**Background**

Panel builders join wires in control cabinets on rows of rail-mounted terminals. Many circuits need one feed and several branches at the same potential, and two ordinary terminals with a link waste rail. We need a feed-through terminal block that joins four wires. It will be made by a terminal maker with its own moulding and strip-stamping shop, at 2,000,000 a year.

**Goals**

- Joins four wires, 0.5 to 6 mm² (up to 3.3 mm across), rated 4 mm². The entry passes the 3.6 x 3.1 mm gauge of IEC 60947-1.
- Solid and ferruled wires go in by hand. Loose strands, and removal, may need a 3.5 x 0.5 mm screwdriver.
- A 4 mm² wire holds against a 60 N pull.
- Carries 32 A at 800 V, and 480 A for one second.
- Voltage drop of 3.2 mV at most at 3.2 A, and a rise of 45 K at most at 32 A.
- Goes on a rail by hand and comes off with a screwdriver at no more than 40 N.

**Constraints**

- Rail: IEC 60715 TH 35-7.5, 35 mm over the lips, 1 mm thick, earthed.
- Blocks stand side by side at 6.2 mm pitch, set by our existing comb jumpers. Their blades are 2.5 x 0.8 mm and come from the front. One block must take two jumpers, so that a bridged row can run on.
- All wires and tools come from the front. Wiring ducts limit the length across the rail to 90 mm, and the cabinet door limits the height above the rail to 40 mm.
- 8 kV impulse: at least 8 mm clearance and 10 mm creepage from live metal to the rail.
- Finger-safe (IP20) in a closed row. Insulation is flame class V-0.
- Mould slides here travel along one straight axis only. Strip is blanked before it goes to any drawing tool.

**Design reasoning**

### What 6.2 mm has to hold

The pitch is the hardest limit. An insulating wall, a 3.6 mm gauge and enough copper beside it must share 6.2 mm.

The rated wire is 4 mm², so no section of the conductor may be smaller. The 60 N pull is the worst load on a clamp. The voltage drop allows 3.2 mV / 3.2 A = 1 mΩ from wire to wire, or 1 W at 32 A.

### Four clamps in a row, one side open

| Choice | Option | At the brief's limits | Result |
|---|---|---|---|
| Clamps | One row on one bar | 78.7 mm long, 32.9 mm above the rail | Kept |
| | Two levels | A spring chamber and wire pocket take 16 mm of height, so the block grows to about 49 mm against 40 | Too high |
| Housing | Open on one side, covered by the next block | One 0.6 mm wall leaves 5.6 mm | Kept |
| | Two closed shells | Two walls leave 5.0 mm. Beside a 3.7 mm window the copper cheeks shrink to 0.6 mm: 2 x 0.6 x 2.8 = 3.4 mm² | Too little copper at this depth |
| Conductor | One strip with drawn collars | Two contacts in the path | Kept |
| | Flat strip with four separate cages | 8,000,000 cages a year to make and fit | More pieces |
| Rail foot | Moulded with the housing | No extra piece | Kept |
| | Separate steel foot | 2,000,000 more pieces to make and fit | Not needed |

The spring loops sit 12.2 and 25.4 mm each side of the middle. The space between the inner pair holds two jumper sockets. There is a marker seat on top and one at each end. The last block in a row needs an end plate, for which there are ten pin holes.

### A copper bar that closes the force loop

The bar is 69 mm long, 5.5 mm wide and 1 mm thick. Four collars are drawn down from it, each with a window 3.7 mm wide for the gauge. Both legs of a clamp spring press on the same collar, so the clamping force never passes through plastic that creeps.

The collar's outboard wall is the contact. A 31° lead-in runs into a face that leans 14° with the wire. This face continues as a tongue to 4.4 mm below the bar's top, because the spring's edge moves down as it opens.

The cheeks beside a window have about 4.6 mm² together, and those beside a jumper socket about 4.5 mm². Over the 63 mm or so between the outermost contacts, with 4.5 mm² taken throughout, the resistance is 1.75e-5 x 63 / 4.5 = 0.25 mΩ. That is 0.8 mV at 3.2 A, which leaves 2.4 mV for the two contacts. At 480 A the density is 107 A/mm², and one second heats the copper by about 60 K.

### A leg that locks on the wire

The clamp spring is 0.38 mm stainless strip with a loop 4.6 mm across. I estimate 3 N when shut and 15 N on a 4 mm² wire. Friction alone would hold about 2 x 0.3 x 15 = 9 N, so the leg has to lock. It slants down towards the contact wall, and a pull on the wire draws its square edge tighter. The spring's heel has a neck in a notch of the collar and a wider head below, which passes the pull to the copper.

The strip is 5.3 mm wide at the bow, where it bends hardest, and 3.5 mm wide at the legs to enter the window. On 4 mm² the bow bears about 15 N x 9.2 mm / 0.128 mm³ = 1,080 MPa. This asks for extra-hard strip, stress relieved after forming. A tail on the housing's boss stops the leg after about 20°. Its edge then stands about 2.9 mm from the contact wall, which leans in below.

### Two jumpers on one spring

A U-shaped spring of 0.3 mm strip stands between two sockets. Each leg rests on two lands beside a 2.6 mm wide groove. The groove is 0.45 mm deeper than the lands, so a 0.8 mm blade moves the leg 0.35 mm and is pressed on the copper. I take 10 N as the least force for a 32 A blade and estimate 14 N. A post inside the U limits the legs, and a cradle below takes the push of the blade.

### Snapping on to the rail

A fixed hook reaches 2.6 mm behind one lip. The sprung foot at the other lip is a beam on two thin legs, about 0.6 and 0.5 mm at their slimmest. The lip pushes the beam outward as the block swings down, and a screwdriver in the end notch does the same for release. A stop ends the swing at 1.5 mm.

The standard allows the foot 5.5 mm behind the seats. A beam 3.3 mm high would reach 6 mm, so it is 2.7 mm high and reaches 5.4 mm. Its cored section has 6.2 x 2.7³ / 12 - 5.6 x 1³ / 12 = 9.7 mm⁴, against 6.2 x 0.6³ / 12 = 0.11 mm⁴ at most in a leg at its slimmest. The legs therefore still do nearly all the bending, and they set the release force.

The recess is 35.1 mm long, but a wedge at the root of the catch meets the lip's corner and keeps the foot about 0.2 mm out. This preload holds the block on its two seats, which have no draft so that it stands square.

### How each piece is made

| Piece | Count | Material | Process | What it asks of the shape |
|---|---|---|---|---|
| Housing | 1 | PA6 V0 | Injection moulding, parted at the open side | 0.6° draft, thick places cored from the back, the gate's stub in a well, flush with the stacking face |
| Current bar | 1 | Copper ETP, tinned | Blanked, collars drawn, tongues lanced, floors pierced, edges trimmed | Radii on punch and die, tinning last |
| Clamp spring | 4 | Stainless spring steel 301 | Blanked, formed on a multi-slide | Inside radii of four thicknesses or more |
| Jumper spring | 1 | Stainless spring steel 301 | As the clamp spring | The same |
| Rail, 8 mm sample | 1 | Steel, zinc plated | Bought, cut to length | Nothing |

One upright slide forms all funnels, tool channels and jumper shafts. The wire leans, so each funnel follows it on its outboard side. Its inboard wall stays nearly upright and ends above the wire's way.

### Assembly from the open side

1. Lay the bar in a nest.
2. Squeeze the jumper spring and push its legs up into the sockets.
3. Squeeze each clamp spring and lower it into its collar until the neck springs into the notch.
4. Press bar and springs sideways into the housing. Crush ribs stand 0.8 mm apart on the 1 mm bar, and the upper ones set into small teeth coined in the copper. The loops pass over chamfered bosses.
5. The user hooks the block on the rail and swings it down.

### Check against the brief

| Target | Verdict |
|---|---|
| 90 mm long, 40 mm above the rail | Met: 78.7 and 32.9 mm |
| 6.2 mm pitch | Met: 6.2 mm wide, with the bar 0.1 mm below the open face |
| Gauge 3.6 x 3.1 mm | 3.6 mm side met: funnel 3.8 mm and window 3.7 mm wide. 3.1 mm side missed as drawn: the open spring leaves about 2.9 mm, so spring and tail must change |
| Wires 0.5 to 6 mm² | Missed as drawn for stranded 6 mm²: a wire of 3.3 mm would have to pack by about 0.4 mm to pass the 2.9 mm, so the spring must open wider. A solid 6 mm² wire is 2.8 mm across and just fits |
| Wires and tools from the front | Met: all channels open upward. The screwdriver for the foot leans out past the block's end, and its room beside a duct is still to be checked |
| Entry by hand, release by screwdriver | To be tested. The tool channel is 3.7 mm wide at its foot for the 3.5 mm blade |
| 60 N pull | Missed by the estimate: 2,000 MPa in the leg against 1,700 MPa. Pull still to be tested |
| 32 A, 45 K | To be tested |
| 3.2 mV at 3.2 A | Bar 0.8 mV; contacts to be tested |
| 480 A for 1 s | Bar about 60 K; contacts to be tested |
| 800 V, 8 kV; 8 mm clearance, 10 mm creepage | Distances met: a wire's end on the pocket floor is 10.3 mm above the rail. Voltage to be tested |
| IP20 in a closed row | To be tested with the finger. Mouths are up to 5.6 mm across the narrow way |
| V-0 | Depends on the grade chosen: its V-0 rating must hold at the 0.6 mm wall and the 0.5 mm leg |
| Two jumpers | Room met: two 2.6 mm grooves for 2.5 mm blades. Holding force to be tested |
| TH 35-7.5 rail | Fits, with a 1.1 mm slot for the 1 mm lip. The foot reaches 5.4 mm behind the seats, and the standard allows 5.5 mm |
| On the rail by hand, off at 40 N | To be tested: release estimated at 32 N in dry resin |
| 2,000,000 a year | Moulded and stamped throughout; output to be proved |

These are the weak spots. The first three stay open; the last lies outside the brief:

- **Pull on the wire.** The lock needs the edge to bite, with an effective friction of about 0.8. At 60 N the leg sees an estimated 2,000 MPa, above the strip's 1,700 MPa, so it would stay bent. The spring must be reshaped before release, so that 60 N leaves the leg below 1,700 MPa and full opening does the same for the bow, and only pull tests can settle it.
- **Opening by screwdriver.** The bow sees an estimated 1,930 MPa against the 1,700 MPa from which the strip springs back. The first full opening costs a little preload. Softer or unrelieved strip would lose much more. The new shape must end this set while it opens wide enough for the gauge and a 3.3 mm wire.
- **Rail foot.** The outer leg strains by an estimated 3.5 % in dry resin. The catch reaches 1.1 mm behind the lip as moulded, and about 0.9 mm once the wedge holds it out. The strain has to be compared with what the chosen grade allows, and the leg lengthened if it is too high.
- **Deep rails.** The 1.1 mm slot takes a thicker rail only where its lips are bevelled to 1 mm.

The model still lacks the reshaped clamp spring and, to suit it, a boss tail set further back.

design.py (build123d, millimetres) builds the pieces and their assembly, and ends with product, the parts list, where each made piece names the folder of its shop programs. Its other words: bodies: what moves as one, the first standing still; joins: how the copies of a body hold; flexible: thin and springy; order: each copy with the way it comes from, and how far; show: about six seconds of the product at work; stands: false if it is held, hung or bolted down; mounted: what a wall, door or bench holds; limbs: a latch, tab or flap that bends as part of its piece; yearly: how many are made in a year; spec: the ratings, loads, sizes and flows of such a product; turn: leaves its place by turning; tools: tool points with their payload.

FILE: design.py
"""Four-conductor push-in terminal block, 4 mm2, 800 V, 32 A, on a sample of 35 mm rail."""
import math
from functools import cache

from build123d import *


# Rail: IEC 60715 TH 35-7.5
RAIL_W, RAIL_TROUGH, RAIL_H, RAIL_T, RAIL_R = 35, 27, 7.5, 1, 0.8
RAIL_L, RAIL_X = 8, 3.6  # the sample's length, and its centre

# Block: its open side is y = 0
LENGTH, WIDTH, HEIGHT = 78.7, 6.2, 32.9
END, TOP, DECK, SHAFT_Z = LENGTH / 2, RAIL_H + HEIGHT, 39, 35.6
DRAFT, CORNER = 0.6, 0.15
DEEP, CHANNEL, BAY, PAD, SUNK, PANEL = 5.6, 3.4, 1.8, 1.3, 0.8, 0.15  # floors behind the open side, depths
WEB = 0.7  # between pockets of the two sides
GATE_Z, GATE_D, GATE_WELL, GATE_SUNK = 31, 1.2, 2.6, 0.4  # the gate's stub stands in a well, flush with the face that stacks
CLAMPS = [(side, x) for side in (1, -1) for x in (25.4, 12.2)]  # hand, and the loop's distance from the middle
JUMPER_X = 3.6

# Current bar: z = 0 is its top; sizes along x count from a spring's loop or from the jumper's middle
BAR_Z, BAR_L, BAR_T = 26, 69, 1
BAR_W = 5.5
MID = DEEP - BAR_W / 2  # plane of the wires, with the bar home on its slot's floor
DIE_R, MOUTH_R, THROUGH = 0.4, 0.6, -6  # radii under and over a collar, and the depth to which its tools run
# The contact face leans with the wire, and a lead-in runs into it without a step
LEAN, CONTACT, LEAD_IN = 14, -6.9, -7.25
WINDOW_END, WINDOW_W, WINDOW_R = -0.55, 3.7, 0.2  # passes gauge A4 of IEC 60947-1, 3.6 x 3.1
WINDOW = [(0, LEAD_IN), *[(z, CONTACT - z * math.tan(math.radians(LEAN))) for z in (-BAR_T, THROUGH)]]  # (z, x) of the contact wall's inside
COLLAR, COLLAR_END, COLLAR_W, COLLAR_R = [(-BAR_T, -7.75), (-3.2, -6.7), (THROUGH, -6)], 0.5, 5.3, 0.8  # and of its outside
CHEEK_H, HEEL_H = 2.8, 2.95  # a window's two cheeks have 4.6 mm2
TONGUE_H = 4.4  # the contact wall runs on behind the cheeks and backs the wire opposite the spring's edge
TONGUE = [(BAR_W / 2, -3), (1.7, -3.4), (1, -TONGUE_H)]  # (y, z) of its flank
HEEL, HEEL_W = -0.15, 2.6  # the notch in which the spring's neck seats
SOCKET_FROM, SOCKET_TO, SOCKET_H = 0.8, 3.4, 2.1  # its two cheeks have 4.5 mm2
LAND, LAND_W, GROOVE, GROOVE_W = 2.2, 3.2, 2.65, 2.6  # two lands seat the spring; the groove takes a 2.5 x 0.8 jumper blade
FLARE, FLARE_H = 0.3, 0.5  # lead-in of lands and groove
LUGS, LUG_L, LUG_H = (-4, 9.3), 2.2, 0.5  # half-sheared
LUG_Y, LUG_W = -1.25, 1.5

# Springs: runs of (straight, turn to the left, middle radius); the strip widens from legs to bow between the taper's two heights
EDGE_R = 0.2  # corners of the blanks
CLAMP_T, CLAMP_HEADING, CLAMP_R = 0.38, 90, 1.75
CLAMP_WIDTHS, CLAMP_TAPER = (3.5, 5.3), (1.2, 5)  # widest where it is bent hardest
NECK_W, NECK_Z, HEAD_H = 2.4, (-HEEL_H - 0.1, 0.05), 0.6  # the heel's head hooks under the collar and its shoulders stand on the bar
CLAMP_START = (HEEL - CLAMP_T / 2, NECK_Z[0] - HEAD_H)
CLAMP_RUNS = [(3.75, -33, CLAMP_R), (3.5, 191, 2.1), (2.3, -5, CLAMP_R), (4.4, -14, CLAMP_R), (1.9, 0, 0)]
CLAMP_ROOT, CLAMP_OPEN = (-1, 6.8), 20  # the boss's tail stops it 3.2 open, for a 6 mm2 wire
JUMPER_T, JUMPER_R, JUMPER_Z, JUMPER_SPLAY, JUMPER_LEG = 0.3, 1.35, -5.8, 13, 3.1
JUMPER_WIDTHS, JUMPER_TAPER, JUMPER_KNEE, JUMPER_LEAD = (3, 5), (-2.3, -4.5), 41, 0.8
JUMPER_HEADING = 270 + JUMPER_SPLAY - JUMPER_KNEE
JUMPER_RUNS = [(JUMPER_LEAD, JUMPER_KNEE, JUMPER_R), (JUMPER_LEG, 180 - 2 * JUMPER_SPLAY, JUMPER_R),
               (JUMPER_LEG, JUMPER_KNEE, JUMPER_R), (JUMPER_LEAD, 0, 0)]
JUMPER_ROOT, JUMPER_OPEN = (-0.6, -5.7), 4.7  # gives way to a 0.8 blade


# Outlines are lists of (x, z) or (x, z, corner radius)
def mirrored(points):
    return [(-p[0], *p[1:]) for p in reversed(points)]


def at_clamps(points):
    return [[(side * (p[0] - x), *p[1:]) for p in points] for side, x in CLAMPS]


def at_jumper(half):
    return [(JUMPER_X + p[0], *p[1:]) for p in half + mirrored(half)]


def oblong(x0, z0, x1, z1, r=CORNER):
    return [(x0, z0, r), (x1, z0, r), (x1, z1, r), (x0, z1, r)]


# Each end, with its marker seat, and the top over two funnels
FLANK = [(-38.2, 21, 25), (-END, 26.7, 2), (-END, 27.9, 0.3), (-38.6, 27.9), (-38.4, 27.6), (-37.5, 27.6), (-37.5, 32.2),
         (-38.9, 32.2, 0.3), (-38.2, 35.4, 3), (-38.1, 37.1, 0.4), (-36.5, 37.6, 1), (-35, 37.6, 2), (-33, 38.2, 0.5),
         (-32.5, 38.6, 0.5), (-31.2, DECK, 1), (-26.4, DECK, 0.5), (-25.7, 37, 0.7), (-24.5, 37, 1), (-23.3, 37.6, 1),
         (-21.8, 37.6, 2), (-19.8, 38.2, 0.5), (-19.3, 38.6, 0.5), (-18, DECK, 1)]
# Top marker seat with its two webs, and the three fins beside the jumper shafts
CROWN = [(-13.6, DECK), (-13.5, 40.1, 0.3), (-12.7, 40.1), (-12.7, 39.6), (-12.9, 39.3), (-12.8, 37.4, 0.3), (-10.6, 37.9, 1),
         (-9.8, 37.9), (-9.8, 36.4), (-5.4, 36.4), (-5.4, 37.9), (-4.6, 37.9, 1), (-2.4, 37.4, 0.3), (-2.3, 39.4), (-2.6, 39.7),
         (-2.4, TOP), (-1.6, TOP, 0.3), (-1.3, DECK, 2), (-1.2, SHAFT_Z), *at_jumper([(-0.7, SHAFT_Z), (-0.6, 38.4, 0.4)]),
         (8.4, SHAFT_Z), (8.5, DECK, 2), (8.7, TOP, 0.3), (9.4, TOP, 0.2), (9.5, DECK)]
MARKER_WEBS = [[(-13.2, 37, 0), (-13.2, 39.1, 0), (-10.2, 37.8, 0), (-10.2, 37, 0)], [(-2, 37, 0), (-2, 39.1, 0), (-5, 37.8, 0), (-5, 37, 0)]]
# DIN foot for IEC 60715 TH 35-7.5, and TH 35-15 with its lips bevelled to 1: recess 35.1, slot 1.1, fixed hook 2.6 and sprung nose 1.1 behind the lips
NOSE_X, HOOK_X, CATCH_Z = RAIL_X - RAIL_W / 2 - 0.1, RAIL_X + RAIL_W / 2, RAIL_H - RAIL_T - 0.1
# The foot is drawn as moulded: the lip's corner rides on this wedge and holds it 0.2 out, so that the block grips the rail
WEDGE = [(NOSE_X + 0.9, CATCH_Z - 0.8, 0), (NOSE_X, CATCH_Z + 0.5, 0.5)]
# The nose rises as it swings out, so its catch falls to a tip that still passes under the lip of the widest rail
NOSE_TOP = CATCH_Z - 0.5
CATCH = [(NOSE_X + 0.6, NOSE_TOP, 0), (NOSE_X + 1.2, NOSE_TOP - 0.3, 0)]
SOLE_Z = RAIL_H + 0.1
FOOT_Z = RAIL_H - 5.4  # the standard allows 5.5 behind the seats
SEATS = [oblong(-12, RAIL_H, -10.6, 8, 0), oblong(17.8, RAIL_H, 19.4, 8, 0)]  # without draft, so that the block stands square on the lips
HOOK = [(38.6, 12.1, 0.9), (26.2, 12.1), (26.2, 6.6, 0.6), (22.9, 3.6, 0.8), (19.5, 3.6, 0.6), (18.6, 5.1, 1), (18.5, 5.8),
        (HOOK_X, CATCH_Z, 0.1), (HOOK_X, RAIL_H + 0.3, 0.3), (20.6, RAIL_H + 0.3, 0.3), (19.6, SOLE_Z, 1)]
SOLE = [(16, SOLE_Z, 0), (6.1, 7.8), (5.8, 8.2), (1.1, 8.2), (1.1, 7.8), (-8.6, 7.8, 2), (-10.4, SOLE_Z, 2), (-12.3, SOLE_Z, 0.2),
        (-12.3, 8.6, 0.5), (-9.5, 11.7, 0.5), (-9.5, 14.9, 0.5), (-10.8, 14.9, 1), (-11.6, 14.5, 0.5), (-12.6, 15.2, 0.5), (-13.9, 13.7, 0)]
# The foot's beam hangs on two spring legs, the inner of which carries the catch; the lip on the nose's ramp, or a screwdriver in the notch, moves it outward
FOOT = [(-33.9, 13.7, 1), (-35.7, 9.4, 10), (-35.8, 4.8, 0.6), (-20, 4.8, 3), (-17.5, 5.6, 3), (-15.3, 5.6, 1), (-14.6, NOSE_TOP, 0),
        *CATCH, (-13.15, 4.5, 3), (-14.9, FOOT_Z, 0.6), (-END, FOOT_Z, 0.8),
        (-END, 5.5), (-37.2, 5.5, 1), (-36.25, 9.4, 10), (-35.1, 13.7, 0.8), (-39.3, 13.7, 1)]
NOTCH = [(-39, 5.8, 0), (-37.9, 4.2), (-38.4, 3.6, 0.3), (-38.1, 2.9, 0.3), (-37.3, 2.9, 0.3), (-37, 6.6, 0), (-38, 6.6, 0)]
NOTCH_DEPTH = 4.2  # takes a 3.5 blade and leaves a stout web behind it
LEG = [*WEDGE, (NOSE_X, 8, 3), (-12.9, 11.2, 10), (-10.6, 15.1, 0), (-11.7, 15.1, 0),
       (-13.5, 11.2, 10), (-14.6, 8.1, 3), (-14.85, 5.9, 0.3), (-15.1, 5.6, 0)]
GUARD = [(-19.2, 14.1, 0), (-17.5, 7.8, 0.6), (-15.2, 6.6, 0.4), (-15, 7.9, 1), (-15.4, 10.9, 4), (-13.7, 14.1, 0)]  # tip clear of the leg
GUARD_POCKET = [(-17.9, 13.6), (-15.4, 13.6), (-16.3, 11, 3), (-15.8, 8.4, 0.3), (-16.6, 8.4, 0.3)]
FOOT_STOP = [(-19, 14.1, 0), (-17.3, 7.9, 0.6), (-16.1, 7.3, 0.3), (-16.1, 8.5, 1), (-16.6, 14.1, 0)]  # ends the leg's swing at 1.5
LEG_Y, GUARD_Y = 2.5, 2.2  # the inner leg swings behind the guard, depths
OUTLINE = FLANK + CROWN + mirrored(FLANK) + HOOK + SOLE + FOOT

# Round each clamp, from its loop's centre
CHAMBER = [(-5.7, 26.1, 0), (-4.7, 27, 0.5), (-4.7, 29.1), (-2.95, 30.3), (-3.05, 31.3), (-1.1, 33.8, 2.3), (2.8, 33.8, 2.7),
           (2.8, 30.1, 1), (0.7, 26.8, 0.5), (0.7, 26.1, 0)]  # it ends the funnel's upright wall above the wire's way
CHAMBER_RIM = [(-4.1, 31, 0), (-1.5, 34.5, 3), (3.5, 34.5, 3.4), (3.5, 31, 0)]
BOSS, BOSS_LEAD = [(-0.8, 32.6, 1.05), (2.2, 32.6, 1.05), (-0.8, 27.5, 0.5)], 0.25
BOSS_TAIL, TAIL_Y = [(-0.5, 31.2, 0), (-1.65, 27.6, 1), (-1.65, 26.6, 0.35), (-1, 26.6, 0.25), (0.3, 29.8, 0)], 2.4  # stops the open leg
WIRE_POCKET = [(-8.4, 25.4, 0), (-6.95, 22.9, 0.5), (-8.2, 17.8, 0.7), (-4.4, 17.8, 4), (-2.4, 18.5, 1.4), (-2.1, 22.1, 0.4), (0.8, 22.1),
               (0.8, 24.6, 0.4), (1.4, 25.4, 0)]
POCKET_WALL = [(-9.4, 25, 0), (-7.7, 22.5, 0.5), (-9.1, 17.1, 0.6), (-4, 17.1, 4), (-1.5, 17.9, 0.3), (-1.5, 21.5), (1.7, 21.5), (1.7, 25, 0)]
POCKET_BEADS = [(-8.4, 23.9), (-8.1, 21), (-8.3, 17.5), (-1.5, 21.4)]
FUNNEL_SLOT, SLOT_DEPTH = [(-10.4, 38.6, 0), (-8.4, 31.5), (-6, 32.1), (-7.5, 38.6, 0)], 1.6  # where the funnel breaks through the open side

# Channels from the top: levels of (z, x from, x to, y from, y to, corner radius at each end), below the mouths
# The funnel leans 14 degrees and narrows to stop the insulation; its inboard wall is upright for a straight slide
FUNNEL = [(40, -11.8, -4.2, 0.7, 5.6, 2.4, 1), (31.8, -9.8, -4.3, 0.8, 5.5, 2.3, 1), (30.2, -8.5, -4.35, 0.9, 4.8, 1.8, 0.8),
          (26.1, -7.2, -4.4, 0.95, 4.75, 1.2, 0.8)]  # its inboard corners clear gauge A4 and a wire of 3.3
# For a 3.5 x 0.5 screwdriver; the funnel's upright wall would stand in its mouth, and ends 3 under the deck
TOOL_CHANNEL = [(40, -5.1, -1.5, 0.8, 4.9, 0.3, 0.3), (36.3, -5, -1.55, 0.85, 4.85, 0.3, 0.3), (35.9, -3.7, -1.6, 0.9, 4.8, 0.2, 0.2),
                (30, -3, -1.7, 1, 4.7, 0.2, 0.2)]
# It narrows to the socket's groove, and covers the spring's tip
SHAFT = [(SHAFT_Z + 0.2, 0.8, 4.7, 0.7, 5, 0.3, 0.3), (29.5, 1.2, 4.2, 0.9, 4.8, 0.3, 0.3), (26.2, 1.8, GROOVE, 1.5, 4.2, 0.2, 0.2)]

# The bar's slot, with notches over its lugs and sockets
SLOT_FLOOR = BAR_Z - BAR_T - 0.05
SLOT = [oblong(-BAR_L / 2 - 0.2, SLOT_FLOOR, BAR_L / 2 + 0.2, BAR_Z + 0.3), oblong(-8.8, BAR_Z, -6.6, 26.6), oblong(-5.9, BAR_Z, -2.3, 27.1, 0.3),
        [(-0.4, BAR_Z, 0), (-0.4, 26.8), (2, 26.8), (2.9, BAR_Z, 0)],
        [(4.3, BAR_Z, 0), (5.2, 26.8), (7.5, 26.8), (7.9, 27.1), (11.8, 27.1, 0), (11.8, BAR_Z, 0)]]
GRIPS, GRIP_L, GRIP_Y, GRIP_TIGHT = (-34, -22.2, -1.3, 22.2, 34), 0.6, 2.6, 0.2  # crush ribs on the bar
BARBS, BARB_L, BARB_H = (0.8, 1.8), 0.6, 0.15  # saw teeth coined into the bar, in which the upper ribs set
# The shallow bay at each end, and the channel that joins them
BAY_END = [(-37.5, 21, 25), (-38.6, 26.4), (-37.2, 26.4, 0.4), (-36.8, 27, 0.4), (-36.8, 31.7), (-36.3, 31.7), (-35.3, 27.4, 1),
           (-35.4, 24.2, 0.3), (-16, 24.2, 0), (-16, 18.4, 0)]
BAYS = BAY_END + at_jumper([(-8.1, 18.4), (-4, 13.9)]) + mirrored(BAY_END) + [
    (37.9, 12.9, 0.4), (25.6, 12.9, 0.6), (24.9, 11.5, 0.3), (12.2, 15, 0.6), (8.3, 11.1), (-1.2, 11.1), (-5.7, 15.7, 0.4), (-10.5, 15.7, 1),
    (-11.6, 15.3, 0.3), (-12.7, 16.1, 0.8), (-14.3, 14.5, 0.4), (-38.5, 14.5, 0.3)]
CHANNEL_FIELD = [(-8.2, 10, 0), (-8.2, 20, 0), (19.3, 20, 0), (19.3, 15.3, 0), (17.3, 10, 0)]
# Cells under the middle of the bar, the jumper spring's cradle and post, and the tray below them
UNDER_BAR = [[(-14.5, 21.9, 0), (-10.3, 21.9), (-9.2, 22.3), (-7.8, 22.3), (-7.8, 17.9), (-14.5, 17.9, 0)],
             [(-11, 24.2, 0), (-7.8, 24.2), (-7.8, 23.1), (-9.4, 23.1), (-11, 22.4, 0)],
             [(-7.2, 25.4, 0), (-2.2, 25.4, 0), (-1.8, 24.1), (-1.3, 24.1), (-0.9, 23.1), (-7.2, 23.1)], oblong(-7.2, 19, -0.9, 22.3),
             oblong(-0.2, 19, 7.3, 25.4), oblong(8, 23.3, 11, 25.4), [(8, 22.4), (11, 22.4, 0), (14.5, 21.8, 0), (14.5, 19, 0), (8, 19)]]
CRADLE = at_jumper([(0, 18.9, 1.65), (-1.85, 21.2), (-2.2, 21.2), (-2.2, 18.5, 0)])[:-1]
POST = at_jumper([(-0.5, SLOT_FLOOR - 0.1), (-0.5, 23.7), (-0.8, 23.6), (-0.8, 20.8, 0.7)])
SUNK_RIBS = [(-10.5, 24.2), (-6.8, 24.2, 0), (-6.8, 23.5, 0), (-1.4, 23.5, 0), (-0.9, 22.8, 0), (-0.9, 19.4, 0), (1.4, 19.4, 0), (1.4, 18.7),
             (5.8, 18.7), (5.8, 19.4, 0), (7, 19.4, 0), (7, 25.4, 0), (11.7, 25.4, 0), (11.7, 22.4, 0), (11.4, 22.4), (11.4, 21, 0), (13.5, 21, 0),
             (13.5, 17, 0), (7.5, 13.4, 0), (-0.5, 13.4, 0), (-10.5, 18.5, 0)]
TRAY, TRAY_PAD = at_jumper([(-7.1, 18.4), (-3.7, 14.6)]), oblong(1, 14, 6.2, 19)
# Cells between ribs: under the marker seat, beside the springs, over the rail, in the hook and in the foot
LATTICE = [
    [(-8.5, 35.4), (-4.5, 35.4), (-3.9, 34.6, 0.8), (-2, 34.6, 0.3), (-2, 32.8), (-8.5, 32.8)],
    [(-8.5, 31.7), (-2, 31.7), (-2, 28, 0.5), (-6.6, 28), (-6.6, 27.2), (-10.1, 27.2, 0.3), (-8.5, 29.7, 0.5)],
    [(-23.7, 26.9), (-21.8, 26.9), (-22.5, 29)], [(23.7, 26.9), (21.8, 26.9), (22.5, 29)], [(8.9, 27.7), (10.2, 27.7), (9.4, 29), (8.9, 29)],
    [(-8.2, 14.8), (-6.7, 14.8), (-8.2, 13.2)], [(-5.8, 14.5), (-8, 11.7), (-6.1, 8.6), (-2.1, 8.6), (-2.1, 10.9)],
    [(-8.8, 10.9), (-10.2, 9.2), (-10, 8.6), (-7.2, 8.6, 0.3)],
    [(-1, 10.4), (8, 10.4), (8, 8.5), (6.4, 8.5), (6.1, 8.9), (0.6, 8.9), (0.5, 8.5), (-1, 8.5)],
    [(9, 10.8), (12.4, 14.2), (18.2, 12.6), (18.2, 8.3), (9, 8.4)], [(19, 12.4), (24.5, 10.9, 0.35), (21.2, 8.5), (19, 8.4)],
    [(25.3, 10.8, 0.35), (25.3, 7.3), (21.9, 7.3), (21.9, 7.9)], [(22, 6.4), (25.2, 6.4, 0.35), (22.6, 4.3), (20.1, 4.3), (20.1, 5.2), (21.9, 5.3, 0.5)],
    oblong(-36.2, 2.9, -22.9, 3.9, 0.4), [(-15.9, 4.7), (-14.1, 5.6, 0.2), (-14, 4.8, 0.5), (-15, 3.2, 0.3)],
    [(-21.9, 3.9, 0.4), (-19.8, 3.9, 2), (-17, 4.9, 0.3), (-16, 2.9, 0.3), (-21.9, 2.9, 0.4)]]
BEAD_D = 1.2  # ejector pads on the ribs
BEADS = [(-37.9, 20), (37.9, 20), (-38.3, 24.6), (38.3, 24.6), (-34.3, 14.3), (-29, 14.4), (-22.5, 14.4), (29.6, 12.8), (3.6, 8.7), (14.8, 8.4),
         (12.3, 14.1), (18.9, 12.3), (-5.3, 32.1), (-33.5, 4.3)]
# Shallow panels over the tool channels
OUTER_PANEL = [(-31.3, 38.1), (-27.5, 38.1), (-25.9, 35.9, 0), (-25.3, 35.4, 0), (-25.3, 32, 0), (-29.4, 31.2, 0)]
PANELS = [OUTER_PANEL, mirrored(OUTER_PANEL), [(18.1, 38.1), (9.2, 38.1), (9.2, 32, 0), (16.2, 31.2, 0)],
          [(-18.1, 38.1), (-13.9, 38.1), (-13.4, 36.5), (-10.7, 36.8), (-10.2, 35.6), (-9.2, 35.5), (-9.2, 32, 0), (-16.2, 31.2, 0)]]
DIMPLE = [(-25.3, 36.2, 0), (-23.4, 36.2), (-22.4, 32, 0), (-25.3, 32, 0)]
# Holes for the end plate's pins
PIN_D, PIN_MOUTH, PIN_LEAD, PIN_BOSS = 1.3, 1.8, 1.2, 3
PIN_DEPTH = 4.5
LOW_PINS = [(side * (x + 6.2), 15.9) for side, x in CLAMPS]
HIGH_PINS = [(-37.1, 33.6), (37.1, 33.6), (-25.3, 35.5), (25.3, 35.5), (-3.1, 36.1), (JUMPER_X, 27.7)]
# Coring of the closed side, walled off from all live metal
BACK_BAYS = [[(-40, 10), (-9, 10), (-9, 17.2), (-15, 17.2), (-15, 33), (-40, 33)], oblong(20.2, 10, 40, 33)]
BACK_CHANNEL = oblong(-7, 10, 16.6, 20)
BACK_POCKETS = [oblong(1.7, 14.6, 5.5, 18.2, 0.5), oblong(9.4, 34.6, 13.1, 38.2, 0.5), oblong(-13.1, 34.6, -10.6, 36.6, 0.5)]


def rounded(points):
    """The face of an outline, with its corners rounded."""
    corners, arcs, ends = [Vector(p[:2]) for p in points], [], []
    for k, point in enumerate(points):
        back, on = ((corners[(k + step) % len(points)] - corners[k]).normalized() for step in (-1, 1))
        reach = (*point, CORNER)[2] / math.tan(math.radians(back.get_angle(on)) / 2)
        ends.append((corners[k] + back * reach, corners[k] + on * reach))
        if reach > 1e-3:
            arcs.append(Edge.make_tangent_arc(ends[-1][0], -back, ends[-1][1]))
    return Face(Wire(arcs + [Edge.make_line(a[1], b[0]) for a, b in zip(ends, ends[1:] + ends[:1])]))


def faces(*outlines):
    return [rounded(points) for points in outlines]


def discs(places, d):
    return [Face(Wire.make_circle(d / 2, Plane((*p, 0)))) for p in places]


def drafted(shapes, y0, y1, less=(), within=(), draft=DRAFT):
    """Prisms of the shapes from y0 to y1, narrowing by the draft."""
    with BuildSketch(Plane.XZ.offset(-y0)) as plan:
        for shape in shapes:
            add(shape)
        if within:
            add(within, mode=Mode.INTERSECT)
        for shape in less:
            add(shape, mode=Mode.SUBTRACT)
    way = Vector(0, y1 - y0, 0)
    prisms = [Solid.extrude(face, way) for face in plan.sketch.faces()]
    return [p.draft(p.faces().filter_by(Plane.XZ, reverse=True), Plane((0, y0, 0), z_dir=way), draft) for p in prisms]


def channel(levels, side, x):
    """A channel through its levels, turned to that hand and moved to x."""
    with BuildPart() as hollow:
        for z, x0, x1, y0, y1, r0, r1 in levels:
            with BuildSketch(Plane.XY.offset(z)):
                add(rounded([(x + side * u, y, r) for u, y, r in ((x0, y0, r0), (x1, y0, r1), (x1, y1, r1), (x0, y1, r0))]))
        loft(ruled=True)
    return hollow.part


@cache
def top_channels():
    """Wire funnels, tool channels and jumper shafts."""
    return ([channel(levels, side, -side * x) for levels in (FUNNEL, TOOL_CHANNEL) for side, x in CLAMPS]
            + [channel(SHAFT, side, JUMPER_X) for side in (1, -1)])


def make_housing():
    walls, rims, bays = faces(*at_clamps(POCKET_WALL)), faces(*at_clamps(CHAMBER_RIM)), faces(BAYS)
    beads, pin_bosses = discs(BEADS + sum(at_clamps(POCKET_BEADS), []), BEAD_D), discs(LOW_PINS, PIN_BOSS)
    with BuildSketch() as under_bar:
        for cell in faces(*UNDER_BAR):
            add(cell)
        add(walls + faces(CRADLE), mode=Mode.SUBTRACT)
    contact_room = faces(*SLOT, *at_clamps(CHAMBER), *at_clamps(WIRE_POCKET)) + under_bar.faces()
    gate = [(JUMPER_X, GATE_Z)]
    lead_in = math.degrees(math.atan((PIN_MOUTH - PIN_D) / 2 / PIN_LEAD))

    with BuildPart() as housing:
        # Body, and the features that take only part of its width
        add(drafted(faces(OUTLINE), 0, WIDTH))
        add(drafted(faces(LEG), LEG_Y, WIDTH))
        add(drafted(faces(GUARD), 0, GUARD_Y))
        add(drafted(faces(FOOT_STOP), GUARD_Y, WIDTH))
        with BuildSketch(Plane.XZ):
            add(faces(*SEATS))
        extrude(amount=-WIDTH)
        add(drafted(faces(*MARKER_WEBS), DEEP, WIDTH))
        # Pockets of the open side, deepest first
        add(drafted(contact_room, 0, DEEP, less=faces(POST)), mode=Mode.SUBTRACT)
        add(drafted(faces(*LATTICE), 0, DEEP, less=beads), mode=Mode.SUBTRACT)
        add(drafted(faces(NOTCH), 0, NOTCH_DEPTH), mode=Mode.SUBTRACT)
        add(drafted(bays, 0, CHANNEL, less=walls + beads + pin_bosses, within=faces(CHANNEL_FIELD)), mode=Mode.SUBTRACT)
        add(drafted(faces(TRAY), 0, CHANNEL, less=faces(TRAY_PAD)), mode=Mode.SUBTRACT)
        add(drafted(bays, 0, BAY, less=walls + beads), mode=Mode.SUBTRACT)
        add(drafted(faces(*at_clamps(FUNNEL_SLOT)), 0, SLOT_DEPTH), mode=Mode.SUBTRACT)
        add(drafted(faces(TRAY, GUARD_POCKET), 0, PAD), mode=Mode.SUBTRACT)
        add(drafted(faces(SUNK_RIBS, DIMPLE, mirrored(DIMPLE)), 0, SUNK, less=rims), mode=Mode.SUBTRACT)
        add(drafted(faces(*PANELS), 0, PANEL, less=rims), mode=Mode.SUBTRACT)
        # Bosses in the springs' loops, each with a lead-in and a tail
        for boss in drafted(faces(*at_clamps(BOSS)), DEEP, 0):
            add(boss.chamfer(BOSS_LEAD, None, boss.faces().sort_by(Axis.Y)[0].edges()))
        add(drafted(faces(*at_clamps(BOSS_TAIL)), DEEP, TAIL_Y))
        # Pin holes, each with its lead-in
        add(drafted(discs(HIGH_PINS + LOW_PINS, PIN_D), 0, PIN_DEPTH), mode=Mode.SUBTRACT)
        for pins, y in ((HIGH_PINS, 0), (LOW_PINS, BAY)):
            add(drafted(discs(pins, PIN_MOUTH), y, y + 1.5 * PIN_LEAD, draft=lead_in), mode=Mode.SUBTRACT)
        # Coring of the closed side
        add(drafted(bays, WIDTH, BAY + WEB, less=walls + pin_bosses, within=faces(*BACK_BAYS)), mode=Mode.SUBTRACT)
        add(drafted(bays, WIDTH, CHANNEL + WEB, less=walls + pin_bosses, within=faces(BACK_CHANNEL)), mode=Mode.SUBTRACT)
        add(drafted(faces(TRAY), WIDTH, CHANNEL + WEB, less=faces(TRAY_PAD)), mode=Mode.SUBTRACT)
        add(drafted(faces(*BACK_POCKETS), WIDTH, PAD + WEB), mode=Mode.SUBTRACT)
        add(drafted(discs(gate, GATE_WELL), WIDTH, WIDTH - GATE_SUNK, less=discs(gate, GATE_D)), mode=Mode.SUBTRACT)
        add(top_channels(), mode=Mode.SUBTRACT)
        # Crush ribs above and below the bar, each with a ramp
        for z, out in ((BAR_Z - GRIP_TIGHT / 2, 0.5), (BAR_Z - BAR_T + GRIP_TIGHT / 2, -0.5)):
            with BuildSketch(*[Plane.YZ.offset(x) for x in GRIPS]):
                Polygon((GRIP_Y - 1, z + out), (GRIP_Y, z), (DEEP + 0.2, z), (DEEP + 0.2, z + out), align=None)
            extrude(amount=GRIP_L / 2, both=True)
    return housing.part


def clamp_places(y=0, z=0):
    return [Location((-side * x, y, z), (0, 0, 90 - 90 * side)) for side, x in CLAMPS]


def at_collars(wall, end, width, r):
    """The inside or outside of the four collars, from the levels of the contact wall."""
    return [channel([(z, x0, end, -width / 2, width / 2, r, r) for z, x0 in wall], side, -side * x) for side, x in CLAMPS]


def at_sockets(end, width):
    """A part of both sockets' inside, with its lead-in."""
    levels = [(z, SOCKET_FROM, end + out, -width / 2 - out, width / 2 + out, 0, 0.1) for z, out in ((0, FLARE), (-FLARE_H, 0), (THROUGH, 0))]
    return [channel(levels, side, JUMPER_X) for side in (1, -1)]


def bar_form(length, width):
    """The room between punch and die: a plate with collars and sockets that run right through."""
    with BuildPart() as form:
        Box(length, width, BAR_T, align=(Align.CENTER, Align.CENTER, Align.MAX))
        add(at_collars(COLLAR, COLLAR_END, COLLAR_W, COLLAR_R))
        with BuildSketch(Plane((JUMPER_X, 0, THROUGH))):
            RectangleRounded(2 * SOCKET_TO, COLLAR_W, MOUTH_R)
        extrude(amount=-THROUGH - BAR_T)
        underside = form.faces().sort_by(SortBy.AREA)[-2]
        fillet([edge for root in underside.inner_wires() for edge in root.edges()], DIE_R)
        add(at_collars(WINDOW, WINDOW_END, WINDOW_W, WINDOW_R), mode=Mode.SUBTRACT)
        fillet([edge for mouth in form.faces().sort_by(Axis.Z)[-1].inner_wires() for edge in mouth.edges()], MOUTH_R)
        with BuildSketch():
            add(faces(*at_clamps(oblong(HEEL - 1.5, -HEEL_W / 2, HEEL, HEEL_W / 2, 0.1))))
        extrude(amount=THROUGH, mode=Mode.SUBTRACT)
        add(at_sockets(LAND, LAND_W), mode=Mode.SUBTRACT)
        add(at_sockets(GROOVE, GROOVE_W), mode=Mode.SUBTRACT)
        for z, mode in ((0, Mode.ADD), (-BAR_T, Mode.SUBTRACT)):
            with BuildSketch(Plane.XY.offset(z)), Locations(*[(x, LUG_Y) for x in LUGS]):
                RectangleRounded(LUG_L, LUG_W, CORNER)
            extrude(amount=LUG_H, mode=mode)
        with BuildSketch(*[Plane.YZ.offset(x) for x in GRIPS]), Locations(*[(y, 0) for y in BARBS]):
            Polygon((-BARB_L, 0), (0, -BARB_H), (0, 0), align=None)
        extrude(amount=GRIP_L, both=True, mode=Mode.SUBTRACT)
    return form.part


# What lies under the rims of collars and sockets
UNDER_RIMS = at_clamps([(-5.7, THROUGH, 0), (-5.7, -3.2, 0), (-5.1, -CHEEK_H, 1), (-1.4, -CHEEK_H, 1), (-0.9, -HEEL_H, 0), (1, -HEEL_H, 0), (1, THROUGH, 0)]) + [
    at_jumper([(-SOCKET_FROM, -BAR_T, 0), (-SOCKET_FROM, -SOCKET_H, 0), (-4, -SOCKET_H, 0), (-4, THROUGH, 0)])]


def make_current_bar():
    flank = [(BAR_W / 2, BAR_T), *TONGUE]
    with BuildPart() as bar:
        add(bar_form(BAR_L + 2, BAR_W + 2))
        with BuildSketch(Plane.YZ):
            Polygon(*mirrored(flank)[::-1], *flank[::-1], align=None)
        extrude(amount=BAR_L / 2, both=True, mode=Mode.INTERSECT)
        with BuildSketch(Plane.XZ):
            add(faces(*UNDER_RIMS))
        extrude(amount=BAR_W, both=True, mode=Mode.SUBTRACT)
    return bar.part


def strip_path(start, heading, runs):
    with BuildLine() as path:
        for straight, turn, radius in runs:
            run = PolarLine(start, straight, heading)
            if turn:
                start, heading = JernArc(run @ 1, run % 1, radius, turn) @ 1, heading + turn
    return path.wire()


def leaf(path, thickness, widths, taper):
    """A bent strip whose legs are narrowed to enter the bar."""
    beyond = taper[1] - taper[0]
    side = [(widths[0] / 2, taper[0] - 2 * beyond), (widths[0] / 2, taper[0]), (widths[1] / 2, taper[1]), (widths[1] / 2, taper[1] + beyond)]
    with BuildPart() as spring:
        with BuildSketch(Plane.XZ):
            trace(path.edges(), thickness)
        extrude(amount=widths[1], both=True)
        with BuildSketch(Plane.YZ):
            Polygon(*side, *mirrored(side), align=None)
        extrude(amount=path.length, both=True, mode=Mode.INTERSECT)
    return spring.part


CLAMP_PATH = strip_path(CLAMP_START, CLAMP_HEADING, CLAMP_RUNS)
JUMPER_PATH = strip_path((0, 0), JUMPER_HEADING, JUMPER_RUNS)
JUMPER_PATH = JUMPER_PATH.translate(Vector(0, JUMPER_Z) - JUMPER_PATH @ 0.5)


def make_clamp_spring():
    """Both legs press on the same collar; the heel's head takes a pull on the wire, and the square edge of the tip bites it."""
    with BuildPart() as spring:
        add(leaf(CLAMP_PATH, CLAMP_T, CLAMP_WIDTHS, CLAMP_TAPER))
        with BuildSketch(Plane.YZ.offset(CLAMP_START[0])):
            add(faces(*[oblong(side * NECK_W / 2, NECK_Z[0], side * BAR_W, NECK_Z[1], EDGE_R) for side in (1, -1)]))
        extrude(amount=CLAMP_T, both=True, mode=Mode.SUBTRACT)
    return spring.part


def make_jumper_spring():
    """Each leg presses on the lands of one socket, or on the blade in it."""
    return leaf(JUMPER_PATH, JUMPER_T, JUMPER_WIDTHS, JUMPER_TAPER)


def make_rail():
    wall = (RAIL_TROUGH - RAIL_T) / 2
    half = [(-RAIL_W / 2, RAIL_H - RAIL_T / 2), (-wall, RAIL_H - RAIL_T / 2), (-wall, RAIL_T / 2)]
    with BuildPart() as rail:
        with BuildSketch(Plane.XZ):
            with BuildLine():
                FilletPolyline(*half, *mirrored(half), radius=RAIL_R + RAIL_T / 2)
            trace(line_width=RAIL_T)
        extrude(amount=RAIL_L / 2, both=True)
    return rail.part


if __name__ == "__main__":
    clamp_spring = make_clamp_spring()
    assembly = Compound(children=[
        Location((0, 0, 0)) * make_housing(),  # Housing-1
        Location((0, MID, BAR_Z)) * make_current_bar(),  # Current bar-1
        *[place * clamp_spring for place in clamp_places(MID, BAR_Z)],  # Clamp spring
        Location((JUMPER_X, MID, BAR_Z)) * make_jumper_spring(),  # Jumper spring-1
        Location((RAIL_X, WIDTH / 2, 0)) * make_rail(),  # Rail-1
    ])

SPRINGS = {f"clamp {n}": f"Clamp spring-{n}" for n in (1, 2, 3, 4)}
RAIL_FACE = [RAIL_X, WIDTH / 2, RAIL_H]
product = {
    "name": "Four-conductor feed-through terminal block, 4 mm2",
    "yearly": 2000000,
    "pieces": {
        "Housing": {"folder": "housing", "material": "PA6 V0", "finish": "#bcbdbf plastic"},
        "Current bar": {"folder": "current_bar", "material": "copper ETP", "finish": "tin"},
        # Both springs are of extra-hard 1.4310, which springs back from 1700 MPa once it is stress relieved
        "Clamp spring": {"folder": "clamp_spring", "material": "stainless spring steel 301", "finish": "#a58d7a stainless steel", "flexible": True},
        "Jumper spring": {"folder": "jumper_spring", "material": "stainless spring steel 301", "finish": "stainless steel", "flexible": True},
        "Rail": {"bought": "top-hat rail IEC 60715 TH 35-7.5, cut to length", "material": "steel", "finish": "zinc steel"},
    },
    "bodies": {"block": ["Housing-1"]},
    "joins": [["Current bar-1", "Housing-1", "press"], ["Housing-1", "Rail-1", "snap"]],
    "limbs": [
        *[{"name": name, "of": spring, "box": [[-7, -3, -3], [CLAMP_ROOT[0], 3, 8]], "at": [side * (CLAMP_ROOT[0] - x), MID, BAR_Z + CLAMP_ROOT[1]],
           "axis": [0, -side, 0], "range": [0, CLAMP_OPEN]} for (name, spring), (side, x) in zip(SPRINGS.items(), CLAMPS)],
        {"name": "jumper", "of": "Jumper spring-1", "box": [[JUMPER_ROOT[0], -3, -7], [3, 3, 1]],
         "at": [JUMPER_X + JUMPER_ROOT[0], MID, BAR_Z + JUMPER_ROOT[1]], "axis": [0, -1, 0], "range": [0, JUMPER_OPEN]},
    ],
    "order": [
        {"group": "contacts", "steps": [
            {"put": ["Current bar-1"]},
            {"put": ["Jumper spring-1"], "from": [0, 0, -1], "travel": 6},
            # Each spring goes down squeezed, and its neck springs into the notch
            *[{"put": [spring], "path": [[-side * 0.5, 0, 0], [0, 0, 6]]} for spring, (side, x) in zip(SPRINGS.values(), CLAMPS)]]},
        {"put": ["Housing-1"]},
        {"put": ["@contacts"], "from": [0, -1, 0], "travel": 10},
        # One lip goes into the hook, and the other swings up past the nose
        {"put": ["Rail-1"], "turn": {"at": [HOOK_X, 0, RAIL_H - RAIL_T / 2], "axis": [0, -1, 0], "angle": 12}, "path": [[-3.5, 0, -0.75], [0, 0, -10]]},
    ],
    "show": [*[{"move": {f"clamp {n}": CLAMP_OPEN}, "seconds": 0.9} for n in (1, 2, 4, 3)], {"move": {"jumper": JUMPER_OPEN}, "seconds": 0.8},
             {"move": dict.fromkeys([*SPRINGS, "jumper"], 0), "seconds": 1.6}],
    "stands": False,
    "mounted": ["Rail-1"],
    # Size and mass take in the rail sample; IP20 holds once the next block or an end plate shuts the open side
    "spec": {"volts": 800, "amps": 32, "hz": 50, "ka": 0.48, "bil_kv": 8, "watts_lost": 1, "ip": 20, "size": [LENGTH, RAIL_L, TOP], "grams": 15,
             "mates": [["Housing-1", "DIN foot", RAIL_FACE, [0, 0, -1]], ["Rail-1", "DIN rail", RAIL_FACE, [0, 0, 1]]],
             "swap": {"pull": [0, 0, 1], "grip": "Housing-1", "release": "screwdriver in the foot's notch", "live": False, "tools": True}},
}
